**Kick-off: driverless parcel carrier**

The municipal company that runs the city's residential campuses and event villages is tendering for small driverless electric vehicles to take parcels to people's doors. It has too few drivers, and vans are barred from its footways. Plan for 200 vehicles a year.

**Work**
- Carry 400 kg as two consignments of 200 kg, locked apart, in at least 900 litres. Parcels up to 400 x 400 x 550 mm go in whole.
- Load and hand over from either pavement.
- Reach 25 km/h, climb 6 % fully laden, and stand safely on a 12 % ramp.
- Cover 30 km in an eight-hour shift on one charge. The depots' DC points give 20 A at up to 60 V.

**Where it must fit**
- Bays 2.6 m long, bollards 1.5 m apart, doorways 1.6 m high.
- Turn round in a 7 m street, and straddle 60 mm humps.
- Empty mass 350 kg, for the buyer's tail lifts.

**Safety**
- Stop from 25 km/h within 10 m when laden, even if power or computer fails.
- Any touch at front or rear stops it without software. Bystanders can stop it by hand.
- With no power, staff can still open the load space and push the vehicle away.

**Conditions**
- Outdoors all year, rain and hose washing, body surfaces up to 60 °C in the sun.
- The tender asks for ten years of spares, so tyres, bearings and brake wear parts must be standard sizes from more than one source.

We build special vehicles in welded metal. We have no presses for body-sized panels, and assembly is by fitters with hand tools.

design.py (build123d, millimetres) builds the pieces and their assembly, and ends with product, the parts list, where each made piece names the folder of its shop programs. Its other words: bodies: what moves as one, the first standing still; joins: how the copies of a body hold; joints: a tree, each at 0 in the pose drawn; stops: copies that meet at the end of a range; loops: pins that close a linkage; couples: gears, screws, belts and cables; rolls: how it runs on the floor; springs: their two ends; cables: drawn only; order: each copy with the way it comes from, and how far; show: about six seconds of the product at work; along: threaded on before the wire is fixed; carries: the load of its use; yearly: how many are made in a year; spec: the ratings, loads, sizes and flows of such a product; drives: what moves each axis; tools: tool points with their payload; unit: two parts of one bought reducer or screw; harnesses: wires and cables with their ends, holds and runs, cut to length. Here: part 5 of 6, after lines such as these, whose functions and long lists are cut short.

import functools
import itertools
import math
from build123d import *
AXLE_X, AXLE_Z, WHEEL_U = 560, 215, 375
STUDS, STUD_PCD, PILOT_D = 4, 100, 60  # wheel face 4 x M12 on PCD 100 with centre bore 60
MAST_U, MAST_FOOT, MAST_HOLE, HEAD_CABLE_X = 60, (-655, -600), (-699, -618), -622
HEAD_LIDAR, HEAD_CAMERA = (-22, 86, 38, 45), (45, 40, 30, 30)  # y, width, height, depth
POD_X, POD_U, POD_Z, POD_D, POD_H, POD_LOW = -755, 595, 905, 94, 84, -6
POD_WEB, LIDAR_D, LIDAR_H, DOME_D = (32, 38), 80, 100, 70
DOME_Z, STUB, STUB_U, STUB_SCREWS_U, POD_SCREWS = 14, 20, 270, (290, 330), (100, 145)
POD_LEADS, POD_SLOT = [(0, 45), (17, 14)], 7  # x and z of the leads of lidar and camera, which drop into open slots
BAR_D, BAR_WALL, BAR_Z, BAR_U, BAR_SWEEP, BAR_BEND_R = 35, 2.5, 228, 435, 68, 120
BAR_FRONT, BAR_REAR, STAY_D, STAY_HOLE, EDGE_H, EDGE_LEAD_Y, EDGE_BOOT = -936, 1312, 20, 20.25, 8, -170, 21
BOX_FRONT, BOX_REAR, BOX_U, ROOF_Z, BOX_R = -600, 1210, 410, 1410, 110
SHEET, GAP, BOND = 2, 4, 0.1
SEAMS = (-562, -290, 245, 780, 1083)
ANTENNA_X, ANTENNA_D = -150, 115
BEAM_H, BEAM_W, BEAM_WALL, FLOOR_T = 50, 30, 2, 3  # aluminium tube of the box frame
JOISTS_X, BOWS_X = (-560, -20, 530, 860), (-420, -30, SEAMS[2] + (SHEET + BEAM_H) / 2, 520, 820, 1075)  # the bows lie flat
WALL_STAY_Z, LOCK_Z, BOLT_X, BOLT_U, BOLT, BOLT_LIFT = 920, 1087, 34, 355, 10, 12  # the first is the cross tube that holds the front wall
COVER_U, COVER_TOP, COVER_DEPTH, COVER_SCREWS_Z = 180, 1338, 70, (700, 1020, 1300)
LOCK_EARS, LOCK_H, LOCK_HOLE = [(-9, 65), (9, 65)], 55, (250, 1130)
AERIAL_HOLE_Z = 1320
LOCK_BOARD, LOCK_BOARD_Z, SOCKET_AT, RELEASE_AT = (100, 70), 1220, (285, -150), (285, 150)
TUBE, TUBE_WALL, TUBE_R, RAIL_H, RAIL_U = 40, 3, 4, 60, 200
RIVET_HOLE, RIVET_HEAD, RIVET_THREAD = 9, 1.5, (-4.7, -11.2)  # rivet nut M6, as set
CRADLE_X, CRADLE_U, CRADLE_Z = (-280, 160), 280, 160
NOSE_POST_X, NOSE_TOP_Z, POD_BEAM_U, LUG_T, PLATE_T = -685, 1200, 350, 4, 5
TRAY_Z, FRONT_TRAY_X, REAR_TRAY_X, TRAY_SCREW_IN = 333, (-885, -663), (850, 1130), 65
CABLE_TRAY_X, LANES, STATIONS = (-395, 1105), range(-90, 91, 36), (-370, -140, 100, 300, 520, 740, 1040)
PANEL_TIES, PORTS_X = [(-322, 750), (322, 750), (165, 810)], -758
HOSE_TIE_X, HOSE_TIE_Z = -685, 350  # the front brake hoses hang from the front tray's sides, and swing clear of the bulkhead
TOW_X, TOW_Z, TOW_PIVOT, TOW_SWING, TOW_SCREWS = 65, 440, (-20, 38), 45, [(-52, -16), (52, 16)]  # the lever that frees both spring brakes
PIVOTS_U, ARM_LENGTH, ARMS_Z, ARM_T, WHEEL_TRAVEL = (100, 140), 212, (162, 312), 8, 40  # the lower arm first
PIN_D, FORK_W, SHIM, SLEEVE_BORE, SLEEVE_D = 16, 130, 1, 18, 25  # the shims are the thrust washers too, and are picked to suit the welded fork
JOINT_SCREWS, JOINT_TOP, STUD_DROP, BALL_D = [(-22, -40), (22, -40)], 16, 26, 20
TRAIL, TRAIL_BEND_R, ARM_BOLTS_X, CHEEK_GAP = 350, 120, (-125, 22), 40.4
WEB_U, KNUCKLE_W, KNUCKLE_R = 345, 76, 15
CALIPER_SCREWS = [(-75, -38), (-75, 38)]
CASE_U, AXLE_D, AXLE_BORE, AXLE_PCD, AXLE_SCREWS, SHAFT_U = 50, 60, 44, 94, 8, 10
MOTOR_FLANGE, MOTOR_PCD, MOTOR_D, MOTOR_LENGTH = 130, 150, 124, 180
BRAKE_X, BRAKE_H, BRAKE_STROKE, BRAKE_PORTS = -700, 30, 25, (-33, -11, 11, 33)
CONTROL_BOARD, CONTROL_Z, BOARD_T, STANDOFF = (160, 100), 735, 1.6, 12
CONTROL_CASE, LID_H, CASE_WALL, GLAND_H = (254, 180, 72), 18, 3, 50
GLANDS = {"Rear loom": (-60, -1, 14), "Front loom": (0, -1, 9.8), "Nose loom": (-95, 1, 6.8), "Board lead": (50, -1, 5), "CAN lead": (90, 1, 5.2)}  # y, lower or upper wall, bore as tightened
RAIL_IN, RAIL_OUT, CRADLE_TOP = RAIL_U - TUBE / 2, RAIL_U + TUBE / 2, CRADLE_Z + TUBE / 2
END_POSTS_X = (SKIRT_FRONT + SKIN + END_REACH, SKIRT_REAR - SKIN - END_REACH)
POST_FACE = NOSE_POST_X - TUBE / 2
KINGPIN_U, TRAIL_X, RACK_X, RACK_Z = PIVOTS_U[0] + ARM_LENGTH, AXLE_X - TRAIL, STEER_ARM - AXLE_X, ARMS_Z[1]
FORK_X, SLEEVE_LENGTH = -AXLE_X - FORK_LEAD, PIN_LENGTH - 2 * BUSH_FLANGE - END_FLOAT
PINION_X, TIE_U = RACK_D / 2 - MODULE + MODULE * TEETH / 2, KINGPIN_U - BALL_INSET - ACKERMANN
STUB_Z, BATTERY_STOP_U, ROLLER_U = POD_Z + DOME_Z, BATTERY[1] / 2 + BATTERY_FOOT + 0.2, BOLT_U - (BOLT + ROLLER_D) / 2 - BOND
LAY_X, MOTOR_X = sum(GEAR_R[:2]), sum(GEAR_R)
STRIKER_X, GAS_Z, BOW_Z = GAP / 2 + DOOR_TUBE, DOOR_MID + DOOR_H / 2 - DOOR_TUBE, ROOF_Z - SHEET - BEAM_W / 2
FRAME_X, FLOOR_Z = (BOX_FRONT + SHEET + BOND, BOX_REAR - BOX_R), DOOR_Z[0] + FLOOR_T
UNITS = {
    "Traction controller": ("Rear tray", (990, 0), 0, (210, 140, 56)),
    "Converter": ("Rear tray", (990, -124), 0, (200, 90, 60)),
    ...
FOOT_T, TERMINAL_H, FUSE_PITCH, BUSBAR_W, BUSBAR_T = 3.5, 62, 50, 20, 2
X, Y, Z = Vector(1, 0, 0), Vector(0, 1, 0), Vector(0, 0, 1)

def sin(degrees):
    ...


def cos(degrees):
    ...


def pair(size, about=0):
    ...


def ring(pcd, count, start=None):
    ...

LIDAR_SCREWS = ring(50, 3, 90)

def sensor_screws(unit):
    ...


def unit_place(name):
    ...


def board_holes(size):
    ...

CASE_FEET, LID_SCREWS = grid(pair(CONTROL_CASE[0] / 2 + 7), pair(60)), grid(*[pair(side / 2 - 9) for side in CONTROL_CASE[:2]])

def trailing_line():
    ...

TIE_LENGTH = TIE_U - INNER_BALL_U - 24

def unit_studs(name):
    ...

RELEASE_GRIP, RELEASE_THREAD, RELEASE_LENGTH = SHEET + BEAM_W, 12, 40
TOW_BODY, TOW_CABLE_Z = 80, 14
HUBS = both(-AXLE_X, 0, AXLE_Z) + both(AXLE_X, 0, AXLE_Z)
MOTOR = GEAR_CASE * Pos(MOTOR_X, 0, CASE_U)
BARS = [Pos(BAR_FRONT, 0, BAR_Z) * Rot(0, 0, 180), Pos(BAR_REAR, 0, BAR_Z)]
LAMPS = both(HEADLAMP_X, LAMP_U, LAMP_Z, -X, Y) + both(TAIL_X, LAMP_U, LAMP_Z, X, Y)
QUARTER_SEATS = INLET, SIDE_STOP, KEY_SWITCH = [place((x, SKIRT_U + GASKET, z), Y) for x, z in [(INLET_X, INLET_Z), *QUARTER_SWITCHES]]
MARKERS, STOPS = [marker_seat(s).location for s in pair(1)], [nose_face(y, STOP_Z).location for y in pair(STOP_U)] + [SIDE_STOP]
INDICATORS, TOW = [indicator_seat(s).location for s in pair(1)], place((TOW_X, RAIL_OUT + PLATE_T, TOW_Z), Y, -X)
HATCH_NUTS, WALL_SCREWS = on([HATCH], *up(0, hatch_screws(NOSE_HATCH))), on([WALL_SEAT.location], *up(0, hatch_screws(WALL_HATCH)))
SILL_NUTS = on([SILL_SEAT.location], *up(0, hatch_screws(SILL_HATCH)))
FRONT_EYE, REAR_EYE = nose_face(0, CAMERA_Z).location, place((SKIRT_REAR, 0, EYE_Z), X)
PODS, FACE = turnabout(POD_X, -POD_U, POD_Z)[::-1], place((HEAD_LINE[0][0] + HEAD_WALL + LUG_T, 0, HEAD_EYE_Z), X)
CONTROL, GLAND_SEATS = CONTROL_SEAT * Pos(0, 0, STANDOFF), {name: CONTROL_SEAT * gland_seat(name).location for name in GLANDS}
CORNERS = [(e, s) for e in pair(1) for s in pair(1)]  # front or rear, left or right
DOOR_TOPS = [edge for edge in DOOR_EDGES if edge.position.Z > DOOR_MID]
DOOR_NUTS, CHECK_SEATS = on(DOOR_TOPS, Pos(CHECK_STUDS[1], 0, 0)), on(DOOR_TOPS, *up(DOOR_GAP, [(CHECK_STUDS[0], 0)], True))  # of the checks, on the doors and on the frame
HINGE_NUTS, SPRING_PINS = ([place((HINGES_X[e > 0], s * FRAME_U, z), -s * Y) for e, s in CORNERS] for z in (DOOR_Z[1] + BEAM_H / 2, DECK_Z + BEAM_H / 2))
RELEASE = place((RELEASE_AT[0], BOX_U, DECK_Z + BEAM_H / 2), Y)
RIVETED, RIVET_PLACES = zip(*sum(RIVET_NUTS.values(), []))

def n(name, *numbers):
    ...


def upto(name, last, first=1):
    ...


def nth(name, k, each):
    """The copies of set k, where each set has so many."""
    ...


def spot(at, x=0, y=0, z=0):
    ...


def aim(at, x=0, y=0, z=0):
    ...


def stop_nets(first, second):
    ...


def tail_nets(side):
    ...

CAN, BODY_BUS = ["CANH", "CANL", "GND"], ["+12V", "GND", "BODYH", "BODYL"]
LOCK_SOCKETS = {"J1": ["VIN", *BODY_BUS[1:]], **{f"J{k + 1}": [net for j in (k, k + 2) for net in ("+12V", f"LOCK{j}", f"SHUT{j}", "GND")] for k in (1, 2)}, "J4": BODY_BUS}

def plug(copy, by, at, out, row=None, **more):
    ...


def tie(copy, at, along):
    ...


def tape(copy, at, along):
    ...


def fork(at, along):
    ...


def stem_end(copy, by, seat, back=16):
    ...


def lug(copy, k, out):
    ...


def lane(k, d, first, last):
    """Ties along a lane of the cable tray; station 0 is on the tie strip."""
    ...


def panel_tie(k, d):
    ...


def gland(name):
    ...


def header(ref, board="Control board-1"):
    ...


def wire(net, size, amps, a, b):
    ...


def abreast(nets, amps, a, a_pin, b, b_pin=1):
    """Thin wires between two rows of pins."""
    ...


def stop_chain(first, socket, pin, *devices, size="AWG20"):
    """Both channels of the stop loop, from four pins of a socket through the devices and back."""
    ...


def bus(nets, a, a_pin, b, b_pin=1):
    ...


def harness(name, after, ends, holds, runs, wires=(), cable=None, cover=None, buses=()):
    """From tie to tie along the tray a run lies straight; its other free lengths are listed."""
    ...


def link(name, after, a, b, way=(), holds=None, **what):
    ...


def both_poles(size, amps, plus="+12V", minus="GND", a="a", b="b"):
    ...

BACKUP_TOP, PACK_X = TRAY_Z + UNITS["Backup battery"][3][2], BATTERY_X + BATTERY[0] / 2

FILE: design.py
def power_wiring():
    after, top = "Undertray-1", TRAY_Z + UNITS["Fuse box"][3][2]
    box, dtp = AXLE_X + MOTOR_X - 36, {"amps": 25, "mm2": 4}  # Deutsch DTP has contacts of size 12

    def outlet(x, y, by, key, **more):
        return plug("Fuse box-1", by, (x, y, top), Z, X, keyed=f"key {key}", **more)
    return [
        harness("Battery cable", after, {"pack": plug("Traction battery-1", "SB175", (PACK_X, LANES[5], 370), X), "fuse": lug("Main fuse-1", 0, -X), "minus": lug("Traction controller-1", 5, X),
                                         "charge": plug("Traction battery-1", "Powerpole 3", (PACK_X, LANES[5] + 60, 370), X), "inlet": stem_end("Charging socket-1", "Powerpole 3", INLET) | {"after": "@right quarter"}},
                lane(5, 16, 4, 6) | lane(5, 13, 7, 7),
                [["pack", "tie 4", "tie 5", "tie 6", "tie 7", (1135, 50, 470), (1125, -10, 405), "minus"], ["tie 6", "fuse"],
                 ["charge", "tie 4"], ["tie 6", (805, 150, 450), (815, 270, 410), (870, 305, 390), (960, 320, 395), "inlet"]],
                [wire("+51V", "16 mm2 silicone", 65, "pack.1", "fuse.1"), wire("B-", "16 mm2 silicone", 65, "pack.2", "minus.1"),
                 *both_poles("AWG10 silicone", 20, "+CHARGE", "B- CHARGE", "charge", "inlet"), abreast(["PILOT"], 0.01, "charge", 3, "inlet", 3)], cover="ties"),
        harness("Converter cable", after, {"pack": plug("Traction battery-1", "M23 2", (PACK_X, LANES[2], 370), X), "in": plug("Converter-1", "M23 2", (890, -98, 363), -X),
                                           "out": plug("Converter-1", "M40 2", (890, -142, 363), -X), "fuses": plug("Fuse box-1", "lead", (-764, 55, top), Z, pitch=9)},
                lane(2, 13, 0, 3) | lane(2, 15, 4, 5) | {"fork": fork((685, -80, 430), (1, -0.5, -0.7))},
                [["fuses", (-755, 35, 470), (-680, -5, 470), *lane(2, 0, 0, 5), "fork", "out"], ["pack", "tie 4"], ["fork", "in"]],
                both_poles("4 mm2 silicone", 15, "+51V", "B-", "pack", "in") + both_poles("16 mm2 silicone", 50, a="out", b="fuses"), cover="braid"),
        harness("Motor cable", after, {phase: lug("Traction controller-1", k, -X) for k, phase in enumerate("UVW", 6)} | {"motor": plug("Motor stator-1", "lead", (box, 93, 290), -X, pitch=9)},
                lane(3, 19, 6, 6) | {"fork": fork((825, 12, 440), (-1, 0, 1.4))}, [["V", "fork", "tie 6", (615, 40, 460), (600, 75, 350), "motor"], ["U", "fork"], ["W", "fork"]],
                [wire(phase, "16 mm2 silicone", 70, f"{phase}.1", f"motor.{k}") for k, phase in enumerate("UVW", 1)]),
        link("Encoder and brake cable", after, plug("Traction controller-1", "M12 8", (885, LANES[4], 360), -X), plug("Motor stator-1", "M12 8", (box, 133, 290), -X),
             ["tie 6", (600, 85, 470), (565, 120, 360)], lane(4, 7, 6, 6), cable={"kind": "8x0.34 screened robot cable", "d": 7, "amps": 2}),
        link("Backup lead", after, outlet(-805, 61, "M40 2", "A"), plug("Backup battery-1", "lead", (-812, -45, BACKUP_TOP), Z, X, pitch=9), [(-810, 5, 530)], wires=both_poles("16 mm2 silicone", 51)),
        link("Brake lead", after, outlet(-764, 90, "Deutsch 2", "A", **dtp), plug("Brake servo-1", "Deutsch 2", (-700, -95, 439), Z, keyed="key A", **dtp), [(-764, 75, 500), (-725, -60, 520)],
             wires=both_poles("4 mm2 silicone", 15)),
        link("Steering lead", after, outlet(-805, 131, "M40 2", "B"), plug("Steering servo-1", "lead", (-340, 50, 412), Y, pitch=6), [(-775, 125, 520), (-660, 76, 470), "tie 0", (-460, 76, 455), (-365, 100, 420)],
             lane(5, 9.5, 0, 0), wires=both_poles("6 mm2 silicone", 20), cover="braid"),
        link("Computer lead", after, outlet(-764, 115, "Deutsch 2", "B", **dtp), plug("Computer-1", "Deutsch 2", (PORTS_X, 70, 590), -Z, keyed="key B", **dtp), wires=both_poles("4 mm2 silicone", 11)),
        link("Board lead", after, outlet(-764, 140, "Deutsch 2", "C"), header("J1") | {"amps": 8.5},  # Micro-Fit with contacts for AWG18
             [(-750, 135, 480), (-680, 60, 550), "gland"], gland("Board lead"), wires=both_poles("AWG18", 6, "VIN"), cover="sleeve"),
        link("Angle sensor lead", "Housing screw-1", plug("Angle sensor-1", "lead", (RACK_X + PINION_X + 19, 0, 275), X), plug("Steering servo-1", "M8 4", (-315, -6, 412), -Y),
             [(-360, -25, 285), (-320, -70, 360)], cable={"kind": "3x0.25 cable", "d": 4, "amps": 0.02}),
    ]


def looms():
    def edge(k, mate, way=1):
        """One half of the inline pair behind a bar."""
        inward = Vector(aim(BARS[k - 1], x=-1))
        return plug(f"End post-{k + 1}", "Superseal 4", (END_POSTS_X[k - 1] + 15 * inward.X, -EDGE_LEAD_Y * inward.X, BAR_Z), way * inward, Z, mates=mate)

    def post(k, z, along):
        return (tie if along == Z else tape)(f"End post-{k}", (END_POSTS_X[k > 2] + (-1 if k > 2 else 1) * (TUBE / 2 + (5 if k > 2 else 3.5)), RAIL_U * (-1) ** k, z), along)
    wall = SEAMS[2] + SHEET / 2
    rear = harness(
        "Rear loom", "@rear bar",
        {"J2": header("J2"), "J6": header("J6"), "steer": plug("Steering servo-1", "Deutsch 8", (-345, -6, 413), -Y), "box": plug("Box socket-1", "M12 4", (*SOCKET_AT, FLOOR_Z - 16), -Z, after="Box bolt-1"),
         "pack": plug("Traction battery-1", "Deutsch 12", (PACK_X, LANES[0], 370), X), "backup": plug("Backup battery-1", "Deutsch 2", (-770, -135, BACKUP_TOP), Z),
         "drive": plug("Traction controller-1", "Deutsch 6", (1095, -50, 355), X), "coil": plug("Contactor-1", "Deutsch 2", (1090, 125, 362), X), "edge": edge(2, "Rear edge lead.b"),
         "left": stem_end("Tail lamp-1", "Superseal 5", LAMPS[2]), "right": stem_end("Tail lamp-2", "Superseal 5", LAMPS[3]),
         "stop": stem_end("Stop button-3", "Superseal 4", SIDE_STOP, 42) | {"after": "@right quarter"}, "key": stem_end("Key switch-1", "Deutsch 4", KEY_SWITCH, 42) | {"after": "@right quarter"}},
        lane(0, 15, 0, 7) | gland("Rear loom") | {"upper": post(3, 446, Z), "lower": post(3, 300, Z), "across": post(4, 310, Y), "fork": fork((1060, 275, 370), (-1, 0.6, 1))},
        [["J2", "gland", (-662, -66, 500), *lane(0, 0, 0, 7), (1140, -140, 490), "upper", "lower", (1145, -215, 250), (1105, -190, BAR_Z), "edge"], ["J6", "gland"],
         ["tie 0", (-660, -88, 455), (-730, -125, 505), "backup"], ["tie 0", (-470, -80, 445), (-400, -105, 420), (-355, -80, 413), "steer"],
         ["tie 3", (200, -130, 490), (275, SOCKET_AT[1], 510), "box"], ["tie 4", "pack"], ["tie 7", (1150, -80, 480), (1185, -70, 400), "drive"],
         ["upper", (1150, -260, 370), (1160, -315, 400), "left"], ["lower", (1160, -120, 265), (1160, 100, 300), "across", (1150, 290, 340), (1155, 320, 400), "right"],
         ["across", (1160, 140, 325), "coil"], ["across", (1130, 262, 320), "fork", "key"], ["fork", (1020, 310, 455), "stop"]],
        [abreast(["SAFE", "GND"], 0.1, "J2", 8, "steer", 7), abreast(["SAFE", "GND"], 0.1, "J2", 10, "drive", 4), abreast(["SAFE", "COIL"], 0.5, "J2", 12, "coil"),
         abreast(tail_nets("LEFT"), 0.6, "J6", 1, "left"), abreast(tail_nets("RIGHT"), 0.6, "J6", 6, "right"),
         stop_chain(3, "J2", 14, "edge", size="AWG22"), stop_chain(4, "J2", 18, "stop", size="AWG22"),
         abreast(["WAKE1", "WAKE2"], 0.02, "pack", 7, "key"), abreast(["WAKE3", "WAKE4"], 0.02, "backup", 1, "key", 3), abreast(["+51V KEY"], 2, "pack", 9, "drive", 6)],
        buses=[bus(BODY_BUS, "J2", 1, "box"), bus(CAN, "J2", 5, "steer"), bus(CAN, "steer", 4, "pack"), bus(CAN, "pack", 4, "drive")], cover="braid")
    front = harness(
        "Front loom", "@front bar",
        {"J3": header("J3"), "brake": plug("Brake servo-1", "Deutsch 4", (BRAKE_X, -40, 439), Z), "edge": edge(1, "Front edge lead.b"),
         "left": stem_end("Headlamp-1", "Superseal 2", LAMPS[0]), "right": stem_end("Headlamp-2", "Superseal 2", LAMPS[1])},
        gland("Front loom") | {"fork": fork(spot(GLAND_SEATS["Front loom"], z=60), -Z), "left post": post(1, 445, Y), "right post": post(2, 445, Y), "lower": post(2, 295, Z)},
        [["J3", "gland", "fork", "brake"], ["fork", (-700, -20, 540), (-790, -105, 530), (-830, -150, 465), "left post", (-800, -290, 425), "left"],
         ["fork", (-700, 20, 540), (-780, 40, 540), (-835, 130, 465), "right post", (-800, 290, 425), "right"],
         ["right post", (-825, 250, 400), "lower", (-810, 215, 250), (-770, 190, BAR_Z), "edge"]],
        [abreast(["SAFE"], 0.35, "J3", 4, "brake", 4), abreast(["+12V", "HEAD1"], 0.8, "J3", 5, "left"), abreast(["+12V", "HEAD2"], 0.8, "J3", 7, "right"), stop_chain(2, "J3", 9, "edge")],
        buses=[bus(CAN, "J3", 1, "brake")], cover="braid")
    nose = harness(
        "Nose loom", "Nose screw-1",
        {"J4": header("J4")} | {f"stop {k}": stem_end(f"Stop button-{k}", "Superseal 4", STOPS[k - 1], 42) for k in (1, 2)}
        | {f"marker {k}": stem_end(f"Marker lamp-{k}", "Superseal 2", MARKERS[k - 1]) for k in (1, 2)}
        | {f"indicator {k}": stem_end(f"Indicator-{k}", "Superseal 2", INDICATORS[k - 1]) for k in (1, 2)},
        gland("Nose loom") | {"fork": fork((-735, -150, 860), -Z), "left": panel_tie(0, 4), "right": panel_tie(1, 4), "across": panel_tie(2, 6)},
        [["J4", "gland", (-700, -130, 885), "fork", (-765, -220, 820), "stop 1"], ["fork", (-725, -250, 800), "left", (-725, -330, 665), "marker 1"],
         ["fork", (-722, -90, 805), (-720, 110, 785), "across", (-755, 225, 845), "stop 2"], ["across", (-725, 250, 855), "right", (-725, 330, 665), "marker 2"],
         *[[f"marker {k}", (-745, s * 320, 615), (-790, s * 310, 595), f"indicator {k}"] for k, _, s in SIDES]],
        [stop_chain(0, "J4", 1, "stop 1", "stop 2"), *[abreast(["+12V", side.upper()], 0.25, "J4", 3 + 2 * k, f"marker {k}") for k, side, _ in SIDES],
         *[abreast(["+12V", side.upper()], 0.15, f"marker {k}", 1, f"indicator {k}") for k, side, _ in SIDES]], cover="braid")
    box = [link("Box lead", "Panel nut-10", plug("Box socket-1", "lead", (*SOCKET_AT, FLOOR_Z + 10), Z, pitch=2), header("J1", "Lock board-1"), ["low", "middle", "high", (292, 0, 1160)],
                {name: tape("Partition-1", (wall + 3.5, y, z), Z) for name, y, z in (("low", -120, 730), ("middle", -60, 890), ("high", 0, 1050))},
                wires=[abreast(LOCK_SOCKETS["J1"], 2, "a", 1, "b")], cover="twisted"),
           link("Receiver lead", "@roof", plug("Antenna-1", "lead", (ANTENNA_X, 0, ROOF_Z - 16), -Z, pitch=2), header("J4", "Lock board-1"),
                [(-125, 0, 1358), "bow", (200, 0, AERIAL_HOLE_Z), (265, 0, AERIAL_HOLE_Z), (298, 25, 1275)], {"bow": tape("Cross tube-6", (BOWS_X[1], 0, BOW_Z - BEAM_W / 2 - 3.5), X)},
                wires=[abreast(BODY_BUS, 0.1, "a", 1, "b")], cover="twisted")]
    for k, side, s in SIDES:
        (u, z), ref = LOCK_HOLE, f"J{k + 1}"
        ends = {ref: header(ref, "Lock board-1")} | {end: plug(f"Lock case-{j}", "lead", (SEAMS[2] + e * 28, s * (BOLT_U - 17), z), -s * Y, pitch=2) for end, j, e in (("front", k, -1), ("rear", k + 2, 1))}
        box.append(harness(f"{side.title()} lock loom", "Lock nut-1", ends, {"wall": tape("Partition-1", (wall + 4, s * 150, z), Y)},
                           [[ref, (294, s * 35, 1165), (270, s * 80, z), "wall", (wall + 6, s * COVER_U, z + 5), (275, s * 260, z + 14), "rear"],
                            ["wall", (wall + 6, s * COVER_U, z), (262, s * (u - 30), z), (SEAMS[2], s * u, z), (222, s * (u + 25), z), "front"]],
                           [wire(net, "AWG22", 1.7, f"{ref}.{j + 1}", f"{('front', 'rear')[j // 4]}.{j % 4 + 1}") for j, net in enumerate(LOCK_SOCKETS[ref])], cover="braid"))
    edges = [link(f"{end} edge lead", f"@{end.lower()} bar", plug(f"Contact edge-{k}", "lead", spot(BARS[k - 1], -EDGE_BOOT, EDGE_LEAD_Y), aim(BARS[k - 1], x=-1), pitch=2),
                  edge(k, f"{end} loom.edge", -1) | {"fitted_in_place": True}, wires=[abreast(stop_nets(k + 1, k + 2), 0.1, "a", 1, "b")], cover="sleeve")
             for k, end in ((1, "Front"), (2, "Rear"))]
    return [rear, front, nose, *edges, *box]


def data_wiring():
    def port(y, way=1):
        return plug("Computer-1", "M8 4", (PORTS_X, y, 680 + 90 * way), way * Z)

    def data(name, after, *route):
        return link(name, after, *route, cable={"kind": "single-pair data cable with power", "d": 4, "amps": 1})

    def beam(y, z, along):
        return {"tie": (tie if along == Y else tape)("Pod beam-1", (POST_FACE - TUBE - 2.5, y, z), along)}
    ready = "Undertray-1"
    listed = [data("Radar cable", ready, plug("Radar-1", "M8 4", (-868, -35, 413), Z), port(-75, -1)),
              data("Router cable", ready, plug("Router-1", "lead", (-728, -240, 680), Y), plug("Computer-1", "M8 4", (-745, -140, 680), -Y)),
              data("Inertial cable", ready, plug("Inertial unit-1", "M8 4", spot(unit_place("Inertial unit"), z=UNITS["Inertial unit"][3][2]), -X), port(120, -1), [(-795, 220, 560), (-770, 145, 525)]),
              data("Front camera cable", "Nose screw-1", stem_end("Front camera-1", "lead", FRONT_EYE), port(0), [(-785, 0, 860)]),
              data("Rear lidar cable", "@rear bar", port(-40, -1), stem_end("Rear lidar-1", "M8 4", REAR_EYE), [(-710, -42, 480), *lane(1, 0, 0, 7), (1175, -40, 460), (1165, -5, 340)], lane(1, 4, 0, 7)),
              link("Speaker lead", ready, plug("Loudspeaker-1", "lead", (-735, 237, 680), -Y, pitch=2), plug("Computer-1", "M8 4", (PORTS_X, 140, 680), Y), wires=both_poles("AWG22", 1, "SOUND")),
              link("CAN lead", ready, header("J5"), port(30), ["gland", (-665, 80, 940), (-725, 55, 985), (-765, 35, 930)], gland("CAN lead"), buses=[bus(CAN, "a", 1, "b")])]
    for name, (y, _, _, depth), u, s in (("Head lidar", HEAD_LIDAR, -55, -1), ("Head camera", HEAD_CAMERA, -28, 1)):
        listed.append(data(f"{name} cable", "Head screw-1", plug(f"{name}-1", "lead", spot(FACE, y, -10, depth), X), port(u),
                           [(-700, y / 2, 1335), (HEAD_CABLE_X - 12, 4 * s, 1255), (HEAD_CABLE_X, 4 * s, 1190), (-735, u, 1010), "tie"], beam(u, STUB_Z, Z)))
    for k, side, s in SIDES:
        pod, over, under = PODS[k - 1], DOME_Z + STUB / 2 + 3, DOME_Z - STUB / 2 - 4
        for name, d, (x, z), way, u, y in (("Pod lidar", LIDAR_D, POD_LEADS[0], [(0, POD_SCREWS[0], over)], 165, 95),
                                              ("Dome camera", DOME_D, POD_LEADS[1], [(15, 75, 9), (13, POD_SCREWS[0], under), (6, POD_SCREWS[1], under)], 225, 122)):
            lead, level = plug(f"{name}-{k}", "lead", spot(pod, x, math.sqrt(d * d / 4 - x * x), z), -s * Y), way[-1][2]
            listed.append(data(f"{side.title()} {name.lower()} cable", f"Pod screw-{k}", lead, port(s * y) | {"fitted_in_place": True},
                               [*[spot(pod, *point) for point in way], spot(pod, 0, POD_U - STUB_U, level), "tie"], beam(s * u, POD_Z + level, Y)))
    return listed


def brake_hoses():
    """One chamber feeds the front calipers and the other the rear ones, so that a lost circuit does not pull at the steering."""
    listed, hose = [], {"kind": "braided PTFE brake hose", "d": 6}
    for k, side, s in SIDES:
        ports = [plug("Master cylinder-1", "fitting", spot(unit_place("Master cylinder"), x, -16, UNITS["Master cylinder"][3][2] + 6), Z) for x in BRAKE_PORTS]
        calipers = [plug(f"{name}-{k}", "fitting", spot(HUBS[j - 1], -90, 0, WEB_U - 8), -s * Y) for name, j in (("Caliper", k), ("Rear caliper", k + 2))]
        ties, across = {"tie": tie("Front tray-1", (HOSE_TIE_X, s * (RAIL_IN - RIVET_HEAD + 3.5), HOSE_TIE_Z), Z)}, [(-662, 112, 432), (-650, 170, 430)]
        if side == "left":  # it crosses the vehicle, and is tied to the bulkhead on the way
            ties["strip"], across = tie("Bulkhead-1", (FORK_X - FORK_W / 2 - PLATE_T - 3.5, -108, 415), Z), [(-655, -32, 400), "strip", (-650, -150, 448)]
        listed.append(link(f"Front {side} brake hose", "Undertray-1", ports[k - 1], calipers[0], [*across, (-670, s * 196, 405), "tie", (-685, s * 195, 255), (-665, s * 260, 208)], ties, cable=hose))
        ties = lane(5 - k, 6, 0, 3) | {"post": tie(f"Cradle post-{k + 2}", (CRADLE_X[1] + TUBE / 2 + 3.5, s * RAIL_U, 320), Z),
                                      "arm": tie("Trailing arm-1", (trailing_line()[1][0] + TRAIL_BEND_R * (1 - sin(30)), s * (RAIL_U - TRAIL_BEND_R * (1 - cos(30))), CRADLE_TOP + 3.5), (cos(30), s * sin(30), 0))}
        listed.append(link(f"Rear {side} brake hose", "Undertray-1", ports[4 - k], calipers[1],
                           [(-660, 60 - 15 * s, 460), *lane(0, 0, 0, 3), (165, 36, 495 - 12 * s), (180, s * 100, 475), (190, s * 185, 410), "post", (225, s * 165, 210), "arm", (390, s * 245, 190), (455, s * 285, 210)], ties, cable=hose))
    return listed

def bowden(d, way):
    return {"d": d, "finish": "black plastic", "through": [[body[0] if body else "frame", list(at), list(along)] for at, along, *body in way]}


def release_cables():
    """A key in the box's right sill lifts all four bolts without power; the cables run inside the ducts and the board cover, and down through a gland in the floor."""
    listed, wall, (u, z), drum = [], SEAMS[2] + SHEET / 2, LOCK_HOLE, Vector(spot(RELEASE, z=-RELEASE_GRIP - RELEASE_LENGTH))
    for e, s in CORNERS:
        level, floor, abreast_in_gland, abreast_below = z - 13 - 4 * e, Vector(*RELEASE_AT, FLOOR_Z), 1.6 * Vector(e, s, 0), 1.6 * Vector(e, 0, s)
        listed.append(bowden(3, [((SEAMS[2] + 16 * e, s * (BOLT_U - 17), level), -s * Y), *[((SEAMS[2], s * u, z - 4.5), X)] * (e < 0), ((wall + 7, s * COVER_U, level), -s * Y),
                                 ((floor.X + 6 * e, s * (115 + 4 * e), z - 100), -Z), *[(floor + abreast_in_gland + height * Z, -Z) for height in (60, -10)],
                                 (floor + abreast_below + 45 * (Y - Z), Y), (drum + 3 * abreast_below, Y)]))
    return listed


def tow_cables():
    """From the tow lever to the hand releases of the brake servo and of the parking brake."""
    front, rear = (spot(TOW, x, 0, TOW_CABLE_Z) for x in pair(-TOW_BODY / 2))
    return [bowden(5, [(front, -X), ((-120, 60, 440), (-1, -2, 0)), ((-300, -135, 425), (-1, 0, -0.3)), ((-480, -74, 372), -X), ((BRAKE_X + 35, -74, 372), -X)]),
            bowden(5, [(rear, X), ((200, 239, TOW_Z), X), ((450, 145, 400), X), ((640, 190, 385), (1, 0.7, -0.3)), (spot(MOTOR, 0, -60, MOTOR_LENGTH + 32), -Z, "rear axle")])]


STEEL, STRONG_STEEL, ALLOY, PROFILE = "mild steel S235", "structural steel S355", "aluminium 5052-H32", "aluminium 6063-T6"
BLACK, BLUE, YELLOW = "black paint", "#0f63cf paint", "#dcc93f paint"
MADE = [
    (STEEL, BLACK, "Rail, Bearer, Damper beam, Cradle post, Cradle beam, Cradle rail, Keel, Battery angle, Battery stop, Bulkhead channel, Damper lug, End post, Nose post, Pod beam, "
                   "Head shelf, Mudguard, Guard stay, Lever plate, Cable tray, Tie strip, Crush tube, Seat sleeve, Axle cheek, Axle flange, Caliper bracket, Bar, Front stay, Rear stay"),
    (STRONG_STEEL, BLACK, "Bulkhead, Hanger, Pivot sleeve, Lower wishbone, Upper wishbone, Wishbone rib, Left knuckle, Right knuckle, Stub axle, Trailing arm, Axle tube, "
                          "Bearing housing, Panhard rod, Panhard post, Panhard lug"),
    (STEEL, "zinc steel", "Front tray, Rear tray, Brake bed, Equipment panel, Skirt bracket, End bracket, Nose bracket, Bearing spacer, Hub spacer"),
    (STRONG_STEEL, "black zinc steel", "Head mast"),
    ("phosphor bronze", "bronze", "Rack bush"),
    ("steel C45", "zinc steel", "Pivot pin, Front hub, Rear hub"),
    ("alloy steel 42CrMo4", "blackened steel", "Rack, Half shaft"),
    ("case-hardening steel 16MnCr5", "blackened steel", "Pinion"),
    ("free-cutting steel 11SMnPb30", "zinc steel", "Check stud"),
    ("stainless steel 303", "stainless steel", "Door pin"),
    ("stainless steel 304", "stainless steel", "Door check"),
    ("cast iron", "cast iron", "Brake disc"),
    ("aluminium A356", "silver paint", "Wheel"),
    ("aluminium 6061-T6", "aluminium", "Steering housing, Seat insert"),
    ("copper", "orange paint", "Fuse busbar, Controller busbar"),
    ("FR4", "green plastic", "Control board, Lock board"),
    ("ASA", "#b9c6d2 plastic", "Wheel cap"),
    ("ABS", BLUE, "Front fascia, Left wing, Right wing, Sill, Right sill, Left quarter, Right quarter, Rear fascia"),
    (ALLOY, BLUE, "Sill hatch"),
    ("ABS", YELLOW, "Nose, Nose cap"),
    (ALLOY, YELLOW, "Nose hatch"),
    ("ASA", "black plastic", "Head, Pod cover A, Pod cover B"),
    ("aluminium 6061-T6", BLACK, "Pod ring, Pod stub"),
    (PROFILE, "aluminium", "Left box sill, Right box sill, Left cant rail, Right cant rail, Seat tube, Cross tube, Pillar, Front pillar, Raked pillar, Door stile, Door rail, Lock stile, Slip angle"),
    (ALLOY, "aluminium", "Undertray, Splice, Floor, Door landing, Partition, Door liner, Striker, Spring bracket, Spring lug, Board cover, Lock duct"),
    (ALLOY, "#3d3094 paint", "Front panel, Front wall, Wall hatch"),
    (ALLOY, "#52298a paint", "Front door"),
    (ALLOY, "#6d2580 paint", "Side skin, Right side skin"),
    (ALLOY, "#8e2174 paint", "Rear door"),
    (ALLOY, "#ab2068 paint", "Rear panel"),
    (ALLOY, "#c01a38 paint", "Rear wall"),
    (ALLOY, "#f2584f paint", "Roof"),
]
STANDARD = {  # every screw without a lock nut goes in with medium thread locker
    "ISO4762 M3x6": "Board screw", "ISO4762 M3x10": "Sensor screw", "ISO4762 M4x8": "Hood screw", "ISO4762 M4x10": "Pod cover screw, Cover screw",
    "ISO4762 M4x12": "Angle sensor screw, Lidar screw, Duct screw", "ISO4026 M4x12": "Dome screw", "ISO4762 M4x16": "Lock screw", "ISO4762 M5x10": "Unit screw", "ISO4762 M5x16": "Brake screw",
    "ISO4762 M4x25": "Lid screw", "ISO4762 M6x8": "Check screw", "ISO4762 M6x10": "Eye screw, Lever screw", "ISO4762 M6x12": "Nose screw, Head screw, Wall screw", "ISO4762 M6x25": "Door screw",
    "ISO4762 M6x16": "Tray screw, Panel screw, Undertray screw, Skirt screw, Fascia screw, Hatch screw",
    "ISO4762 M6x20": "Servo screw", "ISO4762 M8x16": "Battery screw", "ISO4762 M8x20": "Housing screw, Caliper screw", "ISO4762 M8x25": "Axle screw, Motor screw",
    "ISO4017 M10x20": "Joint screw", "ISO4017 M10x25": "Pivot bolt", "ISO4017 M10x60": "Stay bolt, Pod screw", "ISO4017 M10x65": "Damper bolt, Arm bolt", "ISO4017 M10x70": "Box bolt", "ISO4017 M12x70": "Link bolt",
    "ISO10511 M4": "Lock nut", "ISO7040 M5": "Case nut, Roller nut", "ISO7040 M10": "Damper nut, Arm nut", "ISO7040 M12": "Stud nut, Link nut", "ISO4035 M12": "Toe nut",
    "CLINCH M5": "Unit nut", "CLINCH M6": "Nose nut, Head nut, Wall nut", "ORING 53x2": "Axle O-ring",
    "BEARING 6205": "Wheel bearing inner, Wheel bearing outer", "BEARING 6002": "Lower pinion bearing inner, Lower pinion bearing outer",
    "BEARING 6203": "Upper pinion bearing inner, Upper pinion bearing outer", "MAGNET 6x3": "Pinion magnet", "STANDOFF M3x12": "Standoff", "RIVET 5x2": "Wall rivet",
}


def threads(d, start, end, points=((0, 0),), male=False, pitch=None):
    pitch = pitch or {3: 0.5, 4: 0.7, 5: 0.8, 6: 1, 8: 1.25, 10: 1.5, 12: 1.75}[d]
    return [{"male": male, "d": d, "pitch": pitch, "from": [x, y, start], "to": [x, y, end]} for x, y in points]


STEM = threads(20, 0, -16, male=True, pitch=1.5)
STUD_THREAD = threads(12, -STUD_DROP - 4, -STUD_DROP - 24, male=True)
CASE_THREADS = (threads(8, CASE_U, CASE_U - 19, ring(AXLE_PCD, AXLE_SCREWS)) + threads(8, -CASE_U, 19 - CASE_U, ring(AXLE_PCD, AXLE_SCREWS))
                + threads(8, CASE_U, CASE_U - 16, [(MOTOR_X + x, y) for x, y in ring(MOTOR_PCD, 4)]))
ZINC, CASE, PLASTIC, RUBBER = ("zinc steel", "zinc steel"), ("aluminium", "aluminium"), ("PA6-GF30", "black plastic"), ("rubber EPDM", "black rubber")
DARK, GEARS, BUSH = ("aluminium", BLACK), ("case-hardened steel", "steel"), ("filled pa6 with solid lubricant", "dark grey plastic")
STAINLESS, FOAM = ("stainless steel", "stainless steel"), ("foam", "black rubber")
SOLD = {  # as sold: its pieces, each with material and finish, grams and threads
    "flanged plain bush 16 x 18 x 17, flange 24, plastic": [("Pivot bush", BUSH, 1.6)],
    "steering rack bellows 36 / 12, 65 to 170 long, with two ear clips": [("Bellows", ("rubber CR", "black rubber"), 32)],
    "knurled steel rivet nut M6 with flat head, as set in a wall of 3": [("Rivet nut", ZINC, 4.3, threads(6, *RIVET_THREAD))],
    "weld nut DIN 929 M8, unplated": [("Weld nut", (STEEL, BLACK), 6, threads(8, 0, 6.5))],
    "serrated flange nut M8, class 8, zinc plated, DIN 6923": [("Terminal nut", ZINC, 7.9, threads(8, 0, 8))],
    "wheel nut M12x1.5 with 60 degree cone, class 10, 21 across flats": [("Wheel nut", ZINC, 32, threads(12, -7, 12, pitch=1.5))],
    "knurled press-in wheel stud M12x1.5 x 42, class 10.9": [("Wheel stud", ZINC, 44, threads(12, -12, -42, male=True, pitch=1.5))],
    "flanged plain bush 14 x 16 x 12, flange 22, plastic": [("Door bush", BUSH, 1.1)],
    "bolt-on suspension ball joint M12, sealed, 25 degrees each way": [("Ball joint", ZINC, 330, threads(10, ARM_T / 2, JOINT_TOP, JOINT_SCREWS)), ("Ball stud", ZINC, 70, STUD_THREAD)],
    "axial ball joint M12 with tie rod, 30 degrees each way": [("Inner joint", ZINC, 105, threads(12, -20, -36, male=True)), ("Tie rod", ZINC, 110, threads(12, 55, TIE_LENGTH, male=True))],
    "tie rod end M12, sealed, 27 degrees each way": [("Tie rod end", ZINC, 115, [{"male": False, "d": 12, "pitch": 1.75, "from": [0, -50, 0], "to": [0, -17, 0]}]), ("Tie stud", ZINC, 70, STUD_THREAD)],
    "coil-over shock absorber, 240 between eyes and 100 N/mm at half load, progressive, preload and stops settable, stroke 50 to 60": [
        ("Damper body", ("steel", BLACK), 620), ("Damper rod", ("steel", "chrome"), 330), ("Damper spring", ("spring steel", "red paint"), 600)],
    "coil-over shock absorber with spherical eyes, 240 between them and 200 N/mm at half load, progressive, preload and stops settable, stroke 50 to 60": [
        ("Rear damper body", ("steel", BLACK), 600), ("Rear damper rod", ("steel", "chrome"), 310), ("Rear damper spring", ("spring steel", "red paint"), 900), ("Rear damper ball", GEARS, 45)],
    "weld-on spherical suspension joint, sealed, bore 12, 40 across, 15 degrees each way, 40 kN": [("Link eye", (STRONG_STEEL, BLACK), 130), ("Link ball", GEARS, 95)],
    "steering servo 12 V 250 W, worm gearbox 20:1, 18 N m, 45 N m peak, with CAN controller and safe-stop input, IP67": [("Steering servo", DARK, 2900), ("Worm wheel", GEARS, 240)],
    "absolute magnetic angle sensor 5 V, sealed": [("Angle sensor", PLASTIC, 35)],
    "parallel key DIN 6885 A 5 x 5 x 25": [("Pinion key", ("steel C45", "steel"), 4.7)],
    "rotary shaft seal 35 x 47 x 7, type A, nbr": [("Shaft seal", ("rubber", "black rubber"), 12)],
    "bore circlip DIN 472 62 x 2, groove 65 x 2.15": [("Circlip", ("spring steel", "blackened spring steel"), 11.2)],
    "ball bearing 6206-2RS, 30 x 62 x 16": [("Axle bearing inner", ("bearing steel 100Cr6", "steel"), 70), ("Axle bearing outer", ("bearing steel 100Cr6", "steel"), 130)],
    "stainless shim washer 10.2 x 25 x 1, or 0.5 to 2 to suit": [("Pivot shim", STAINLESS, 3.2)],
    "stainless shim ring DIN 988 14 x 20 x 1": [("Door washer", STAINLESS, 1.3)],
    "heavy hardened washer DIN 6340 10.5 x 28 x 4, zinc flake": [("Box washer", ZINC, 16.6)],
    "slotted spring pin ISO 8752 6 x 30, stainless": [("Spring pin", STAINLESS, 3.9)],
    "low-head shoulder screw M6 x 12, shoulder 10 x 3.2, stainless": [("Check pin", STAINLESS, 6, threads(6, RIVET_HEAD, RIVET_HEAD - 12, male=True))],
    "two-stage helical reducer gearbox 17:1 with bevel differential, side gears splined to JIS D 2001 29 x 27 x 1 (20 degrees), 600 N m, oil-filled": [
        ("Gear case", CASE, 4500, CASE_THREADS), ("Differential", GEARS, 3300), ("Side gear", GEARS, 210), ("Lay gear", GEARS, 1500), ("Input pinion", GEARS, 280)],
    "permanent-magnet traction motor 48 V 3 kW from 3000 to 6000 rpm, 35 N m peak, with encoder, thermistor and spring-applied brake 32 N m 12 V with hand release for a cable": [
        ("Motor stator", DARK, 8500), ("Motor rotor", GEARS, 3800), ("Parking brake", ZINC, 3200)],
    "hardened washer 21 x 33 x 3, zinc flake": [("Hub washer", ZINC, 12)],
    "hardened washer 21 x 42 x 3, zinc flake": [("Rear hub washer", ZINC, 24)],
    "all-metal lock nut M20x1.5, 30 across flats, 12 high": [("Hub nut", ZINC, 44, threads(20, 0, 12, pitch=1.5))],
    "hydraulic brake caliper with four pistons of 28 and pads, for 180 x 8 discs": [("Caliper", DARK, 900, threads(8, WEB_U, WEB_U + 14, CALIPER_SCREWS))],
    "hydraulic brake caliper with two pistons of 20 and pads, for 180 x 8 discs": [("Rear caliper", DARK, 480, threads(8, WEB_U, WEB_U + 14, CALIPER_SCREWS))],
    "tubeless pneumatic tyre 120/50-12, 430 x 120, 280 kg": [("Tyre", ("rubber NR", "black rubber"), 3900)],
    "snap-in tyre valve for an 11.5 hole in a wall to 4, low 90 degree stem": [("Valve", RUBBER, 12)],
    "motor controller 48 V, 80 A, 200 A peak, CAN, sealed, precharged from its key input": [("Traction controller", CASE, 2400)],
    "DC converter 48 V to 13.8 V, 50 A, fused, IP67": [("Converter", CASE, 1900)],
    "bolt-down fuse 80 A 80 V in its holder": [("Main fuse", PLASTIC, 160)],
    "sealed contactor 150 A 80 V, coil 12 V 6 W": [("Contactor", PLASTIC, 430)],
    "electric servo cylinder 12 V 200 W, ball screw, 2500 N, stroke 25, with CAN controller; fail-safe: a 900 N spring drives it out when its 12 V 4 W magnet lets go; hand release for a cable, IP67": [
        ("Brake servo", DARK, 2700), ("Pushrod", ("steel", "chrome"), 200, threads(8, -60, -48, male=True))],
    "tandem brake master cylinder 19 mm with reservoir": [("Master cylinder", CASE, 800), ("Brake piston", CASE, 45, threads(8, -60, -45))],
    "backup battery 12.8 V 12 Ah of LiFePO4 power cells, 120 A, with protection board, thermistor, 10 A charge limiter, key input and 60 A fuse, IP67": [("Backup battery", PLASTIC, 1950)],
    "sealed fuse box 12 V, two feeds, four ways: 30, 20, 20 and 7.5 A, on locking IP67 sockets": [("Fuse box", PLASTIC, 380)],
    "millimetre-wave radar 77 GHz, 12 V 4 W": [("Radar", PLASTIC, 260)],
    "sealed fanless driving computer 12 V 90 W with powered sensor ports": [("Computer", DARK, 4300)],
    "5G router 12 V 6 W with built-in antennas, IP67": [("Router", DARK, 280)],
    "inertial measurement unit 12 V 1 W, IP67": [("Inertial unit", CASE, 110)],
    "waterproof loudspeaker 8 ohm 10 W": [("Loudspeaker", PLASTIC, 260)],
    "traction battery 51.2 V 100 Ah LiFePO4 with protection board on CAN, key input, thermistors, fuses and a lockable isolator": [("Traction battery", ("steel", "dark grey paint"), 50000)],
    "LED headlamp 100 mm, 12 V 10 W, M20 stem": [("Headlamp", PLASTIC, 170, STEM), ("Headlamp lens", ("PC", "white plastic"), 45)],
    "LED rear combination lamp 100 mm, 12 V 8 W: red tail and stop, amber indicator, white reversing light, M20 stem": [("Tail lamp", PLASTIC, 140, STEM), ("Tail lamp lens", ("PC", "#e8352b plastic"), 45)],
    "LED side marker lamp 12 V 1 W, M20 stem": [("Marker lamp", ("PC", "#d9791c plastic"), 20, STEM)],
    "LED front indicator lamp 50 mm, 12 V 2 W, rubber foot, M20 stem": [("Indicator", PLASTIC, 40, STEM), ("Indicator lens", ("PC", "#d9791c plastic"), 7)],
    "solid-state short-range lidar with camera, 12 V 5 W, M20 stem": [("Rear lidar", DARK, 260, STEM)],
    "wide-angle camera 12 V 2 W, M20 stem": [("Front camera", DARK, 40, STEM)],
    "one-piece emergency stop button 22 mm, 40 mm head, twist release, 2 NC": [("Stop button", ("PA6", "red plastic"), 55, threads(22, 0, -16, male=True, pitch=1.5))],
    "hex lock nut M22x1.5, 27 across flats, 5 high": [("Stop button nut", PLASTIC, 2, threads(22, 0, 5, pitch=1.5))],
    "hex lock nut M20x1.5, 24 across flats, 4 high": [(name, PLASTIC, 1.5, threads(20, 0, 4, pitch=1.5)) for name in ("Panel nut", "Gland nut")],
    "rubber safety contact edge 915 long, two normally closed channels, self-adhesive": [("Contact edge", RUBBER, 190)],
    "ribbed round tube plug for 35 x 2.5 tube": [("Bar plug", ("LDPE", "black plastic"), 7)],
    "16-line lidar 80 mm, 12 V 8 W": [("Pod lidar", ("aluminium", "#2b3038 paint"), 620, threads(4, 0, 8, LIDAR_SCREWS))],
    "fisheye dome camera 70 mm, 12 V 3 W": [("Dome camera", ("aluminium", "#5d6873 paint"), 210)],
    "solid-state lidar 86 x 38 x 45, 12 V 10 W": [("Head lidar", DARK, 330, threads(3, 0, 7, sensor_screws(HEAD_LIDAR)))],
    "traffic-light camera 12 V 2 W": [("Head camera", DARK, 60, threads(3, 0, 7, sensor_screws(HEAD_CAMERA)))],
    "satellite receiver with antenna, 12 V 1 W, CAN, M20 stem": [("Antenna", ("ASA", "#f4906a plastic"), 190, STEM)],
    "sealed panel socket M12 4-pole with leads, M20 stem": [("Box socket", PLASTIC, 20, STEM)],
    "sealed charging socket 60 V 25 A with pilot contact and screw cap, M20 stem": [("Charging socket", PLASTIC, 30, STEM)],
    "soft EPDM sponge door seal 14 x 14, 15 N a metre when shut, self-adhesive, joined to a frame": [("Door seal", FOAM, 110)],
    "solenoid bolt lock 12 V 18 W pulsed, stroke 12, spring return, with door switch and a socket for a release cable": [("Lock case", ZINC, 190), ("Lock bolt", STAINLESS, 28)],
    "push-in rubber cable bushing, hole 20, bore 14, panel 2": [("Grommet", RUBBER, 1.8)],
    "rigid XPS foam board 20 thick, 35 kg/m3, cut to 458 x 630": [("Door core", ("XPS foam", "light grey plastic"), 202)],
    "EPDM sponge P-seal, bulb 9 x 5.4, tail 12, self-adhesive, 2200 long": [("Nose seal", FOAM, 60)],
    "soft EPDM sponge tape 8 x 4.2, self-adhesive, joined to a frame": [("Head gasket", FOAM, 5)],
    "soft EPDM sponge tape 22 x 4, self-adhesive, 380 long, as it lies": [("Pod collar", FOAM, 5)],
    "elastic polyurethane sealant, a bead 4 x 3, 1210 long": [("Seam bead", ("rubber", "black rubber"), 18)],
    "gas spring 6/15 with eyes, stroke 150, 215 to 365 long, 100 N out and 130 N in, damped in any position": [("Gas spring tube", ("steel", BLACK), 105), ("Gas spring rod", ("steel", "chrome"), 50)],
    "needle cam follower 13 x 9 with M5 stud, sealed": [("Roller stud", GEARS, 6, threads(5, -3, -13, male=True)), ("Striker roller", GEARS, 6)],
    "weatherproof key barrel, M20 stem 44 long": [("Release barrel", STAINLESS, 90, threads(20, 0, -RELEASE_GRIP - RELEASE_THREAD, male=True, pitch=1.5))],
    "cable release for a key barrel M20, with four armoured Bowden cables, their ends crimped in": [("Cable release", ZINC, 210, threads(20, 0, RELEASE_THREAD + 3, pitch=1.5))],
    "cable gland M20x1.5, IP68, with a split insert for four cables of 3": [("Floor gland", PLASTIC, 10, threads(20, 0, -9, male=True, pitch=1.5))],
    "over-centre brake release lever, key-locked at both ends, 2 x 900 N, with two Bowden cables": [("Tow lever base", ZINC, 520), ("Tow lever", ("steel", "red paint"), 260)],
    "soft EPDM sponge tape 10 x 2.2, self-adhesive, joined to a frame": [("Hatch seal", FOAM, 4)],
    "elastic polyurethane adhesive, a bed 120 x 30 x 2": [("Bond bed", ("rubber", "black rubber"), 9)],
    "push-on insulating cap for an M8 stud terminal": [("Terminal cap", RUBBER, 5)],
    "self-adhesive side reflector 50 x 16 x 4": [("Reflector", ("PMMA", "white plastic"), 3.5)],
    "EPDM sponge washer 22 x 29.5 x 2.4": [("Panel gasket", FOAM, 0.3)],
    "polycarbonate enclosure 254 x 180 x 72, IP67, with wall lugs, board bosses and M20 knock-outs": [
        ("Control case", ("PC", "light grey plastic"), 430, threads(3, STANDOFF, STANDOFF - 7, board_holes(CONTROL_BOARD)) + threads(4, CONTROL_CASE[2], CONTROL_CASE[2] - 10, LID_SCREWS))],
    "enclosure lid 254 x 180 x 18, IP67, with foamed-in seal": [("Control lid", ("PC", "light grey plastic"), 215)],
    **{f"cable gland M20x1.5, IP68, with an insert for {bore:g}": [(f"{name} gland", PLASTIC, 10, threads(20, 0, -9, male=True, pitch=1.5))] for name, (_, _, bore) in GLANDS.items()},
    "self-clinching stud M5 x 15, flush head": [("Case stud", ZINC, 2.2, threads(5, 0, 12, male=True))],
    "one-piece key switch 22 mm, 2 NO, sealed": [("Key switch", PLASTIC, 50, threads(22, 0, -16, male=True, pitch=1.5))],
}


def pieces():
    listed = {name: {"folder": name.lower().replace(" ", "_"), "material": material, "finish": finish} for material, finish, names in MADE for name in names.split(", ")}
    listed |= {name: {"bought": size} for size, names in STANDARD.items() for name in names.split(", ")}
    for sold, parts in SOLD.items():
        for name, (material, finish), grams, *tapped in parts:
            tapped = tapped[0] if tapped else threads(8, TERMINAL_H, TERMINAL_H + 14, unit_studs(name), True)
            listed[name] = {"bought": sold, "material": material, "finish": finish, "grams": grams} | ({"threads": tapped} if tapped else {})
    listed["Front door"]["folder"] = listed["Rear door"]["folder"] = "door"
    listed["Circlip"]["flexible"] = listed["Wall rivet"]["set"] = True
    return listed


SIDES = ((1, "left", -1), (2, "right", 1))
PLACES = ("front left", "front right", "rear left", "rear right")
CHECKS = [(k, f"{where} door", edge) for k, (where, edge) in enumerate(zip(PLACES, DOOR_TOPS), 1)]
DOOR_SKINS = n("Front door", 1, 2) + n("Rear door", 1, 2)
BOWS, BODY_RIVET_NUTS = upto("Cross tube", len(JOISTS_X + BOWS_X), len(JOISTS_X) + 1), (f"Rivet nut-{k}" for k in itertools.count(len(RIVETED) + 1))
NOSE_RIVET_NUTS, SILL_RIVET_NUTS, HINGE_RIVET_NUTS, DOOR_RIVET_NUTS = ([next(BODY_RIVET_NUTS) for _ in places] for places in (HATCH_NUTS, SILL_NUTS, HINGE_NUTS, DOOR_NUTS))
KNUCKLES, WINGS = ("Left knuckle-1", "Right knuckle-1"), ("Left wing-1", "Right wing-1")
SKIRT_SILLS, SIDE_SKINS = ("Sill-1", "Right sill-1"), ("Side skin-1", "Right side skin-1")
BOX_SILLS, CANT_RAILS, QUARTERS = ("Left box sill-1", "Right box sill-1"), ("Left cant rail-1", "Right cant rail-1"), ("Left quarter-1", "Right quarter-1")


def each(k, *names):
    return [f"{name}-{k}" for name in names]


def damper(k, *parts):
    """Copies of the parts of one of the four coil-overs."""
    return [f"Damper {part}-{k}" if k < 3 else f"Rear damper {part}-{k - 2}" for part in parts]


def bodies():
    listed = {"frame": ["Rail-1"], "rack": n("Rack") + upto("Inner joint", 2), "pushrod": each(1, "Pushrod", "Brake piston"), "tow lever": n("Tow lever"),
              "pinion": each(1, "Pinion", "Pinion key", "Pinion magnet", "Worm wheel", "Lower pinion bearing inner", "Upper pinion bearing inner"),
              "rear axle": each(1, "Gear case", "Motor stator", "Parking brake") + upto("Motor screw", 4) + upto("Axle screw", 2 * AXLE_SCREWS) + upto("Axle cheek", 4) + upto("Caliper screw", 8, 5),
              "differential": n("Differential"), "lay gear": n("Lay gear"), "rotor": each(1, "Motor rotor", "Input pinion"), "panhard rod": n("Panhard rod") + n("Link eye", 2, 3)}
    listed["rear axle"] += (each(1, "Trailing arm", "Link eye") + each(2, "Link ball", "Link bolt", "Link nut") + n("Hanger", 3, 4) + upto("Crush tube", 12, 9)
                            + upto("Arm bolt", 4) + upto("Arm nut", 4) + n("Rear damper ball", 1, 3))
    for k, where in enumerate(PLACES, 1):
        listed[f"{where} wheel"] = each(k, "Wheel", "Tyre", "Valve", "Wheel cap", "Brake disc") + nth("Wheel stud", k, STUDS) + nth("Wheel nut", k, STUDS)
        listed[f"{where} damper rod"] = damper(k, "rod", "spring")
        listed[f"{where} damper body"] = damper(k, "body")
        listed[f"{where} door"] = ([DOOR_SKINS[k - 1]] + each(k, "Door stile", "Lock stile", "Door core", "Door liner", "Striker", "Spring lug", "Roller stud", "Roller nut", "Check pin")
                                   + nth("Door rail", k, 2) + nth("Door bush", k, 2) + [DOOR_RIVET_NUTS[k - 1], f"Check stud-{k + 8}", f"Eye screw-{k + 4}"])
        listed |= {f"{where} roller": n("Striker roller", k), f"{where} gas tube": n("Gas spring tube", k), f"{where} gas rod": n("Gas spring rod", k)}
        listed[f"{where} bolt"] = n("Lock bolt", k)
    listed |= {f"check {j}": n("Door check", j) for j, _, _ in CHECKS}
    for k, side, _ in SIDES:
        for arm, j in (("lower", k), ("upper", k + 2)):
            listed[f"{side} {arm} arm"] = n(f"{arm.title()} wishbone", k) + each(j, "Pivot sleeve", "Ball joint") + nth("Pivot bush", j, 2) + nth("Joint screw", j, 2)
        listed[f"{side} lower arm"] += nth("Wishbone rib", k, 2) + each(k, "Damper bolt", "Damper nut")
        listed[f"{side} knuckle"] = ([KNUCKLES[k - 1]] + each(k, "Stub axle", "Tie stud", "Bearing spacer", "Hub washer", "Hub nut", "Caliper") + n("Ball stud", k, k + 2)
                                     + n("Stud nut", k, k + 2, k + 4) + nth("Wheel bearing inner", k, 2) + nth("Caliper screw", k, 2))
        listed[f"{side} tie rod"] = each(k, "Tie rod", "Toe nut", "Tie rod end")
        listed[f"front {side} wheel"] += n("Front hub", k) + nth("Wheel bearing outer", k, 2)
        listed[f"rear {side} wheel"] += each(k, "Rear hub", "Half shaft", "Side gear", "Hub spacer", "Rear hub washer", "Axle bearing inner") + n("Hub nut", k + 2)
        listed["rear axle"] += (each(k, "Axle tube", "Bearing housing", "Axle flange", "Caliper bracket", "Axle O-ring", "Shaft seal", "Circlip", "Axle bearing outer", "Rear caliper")
                                + each(k + 2, "Damper bolt", "Damper nut"))
    return listed
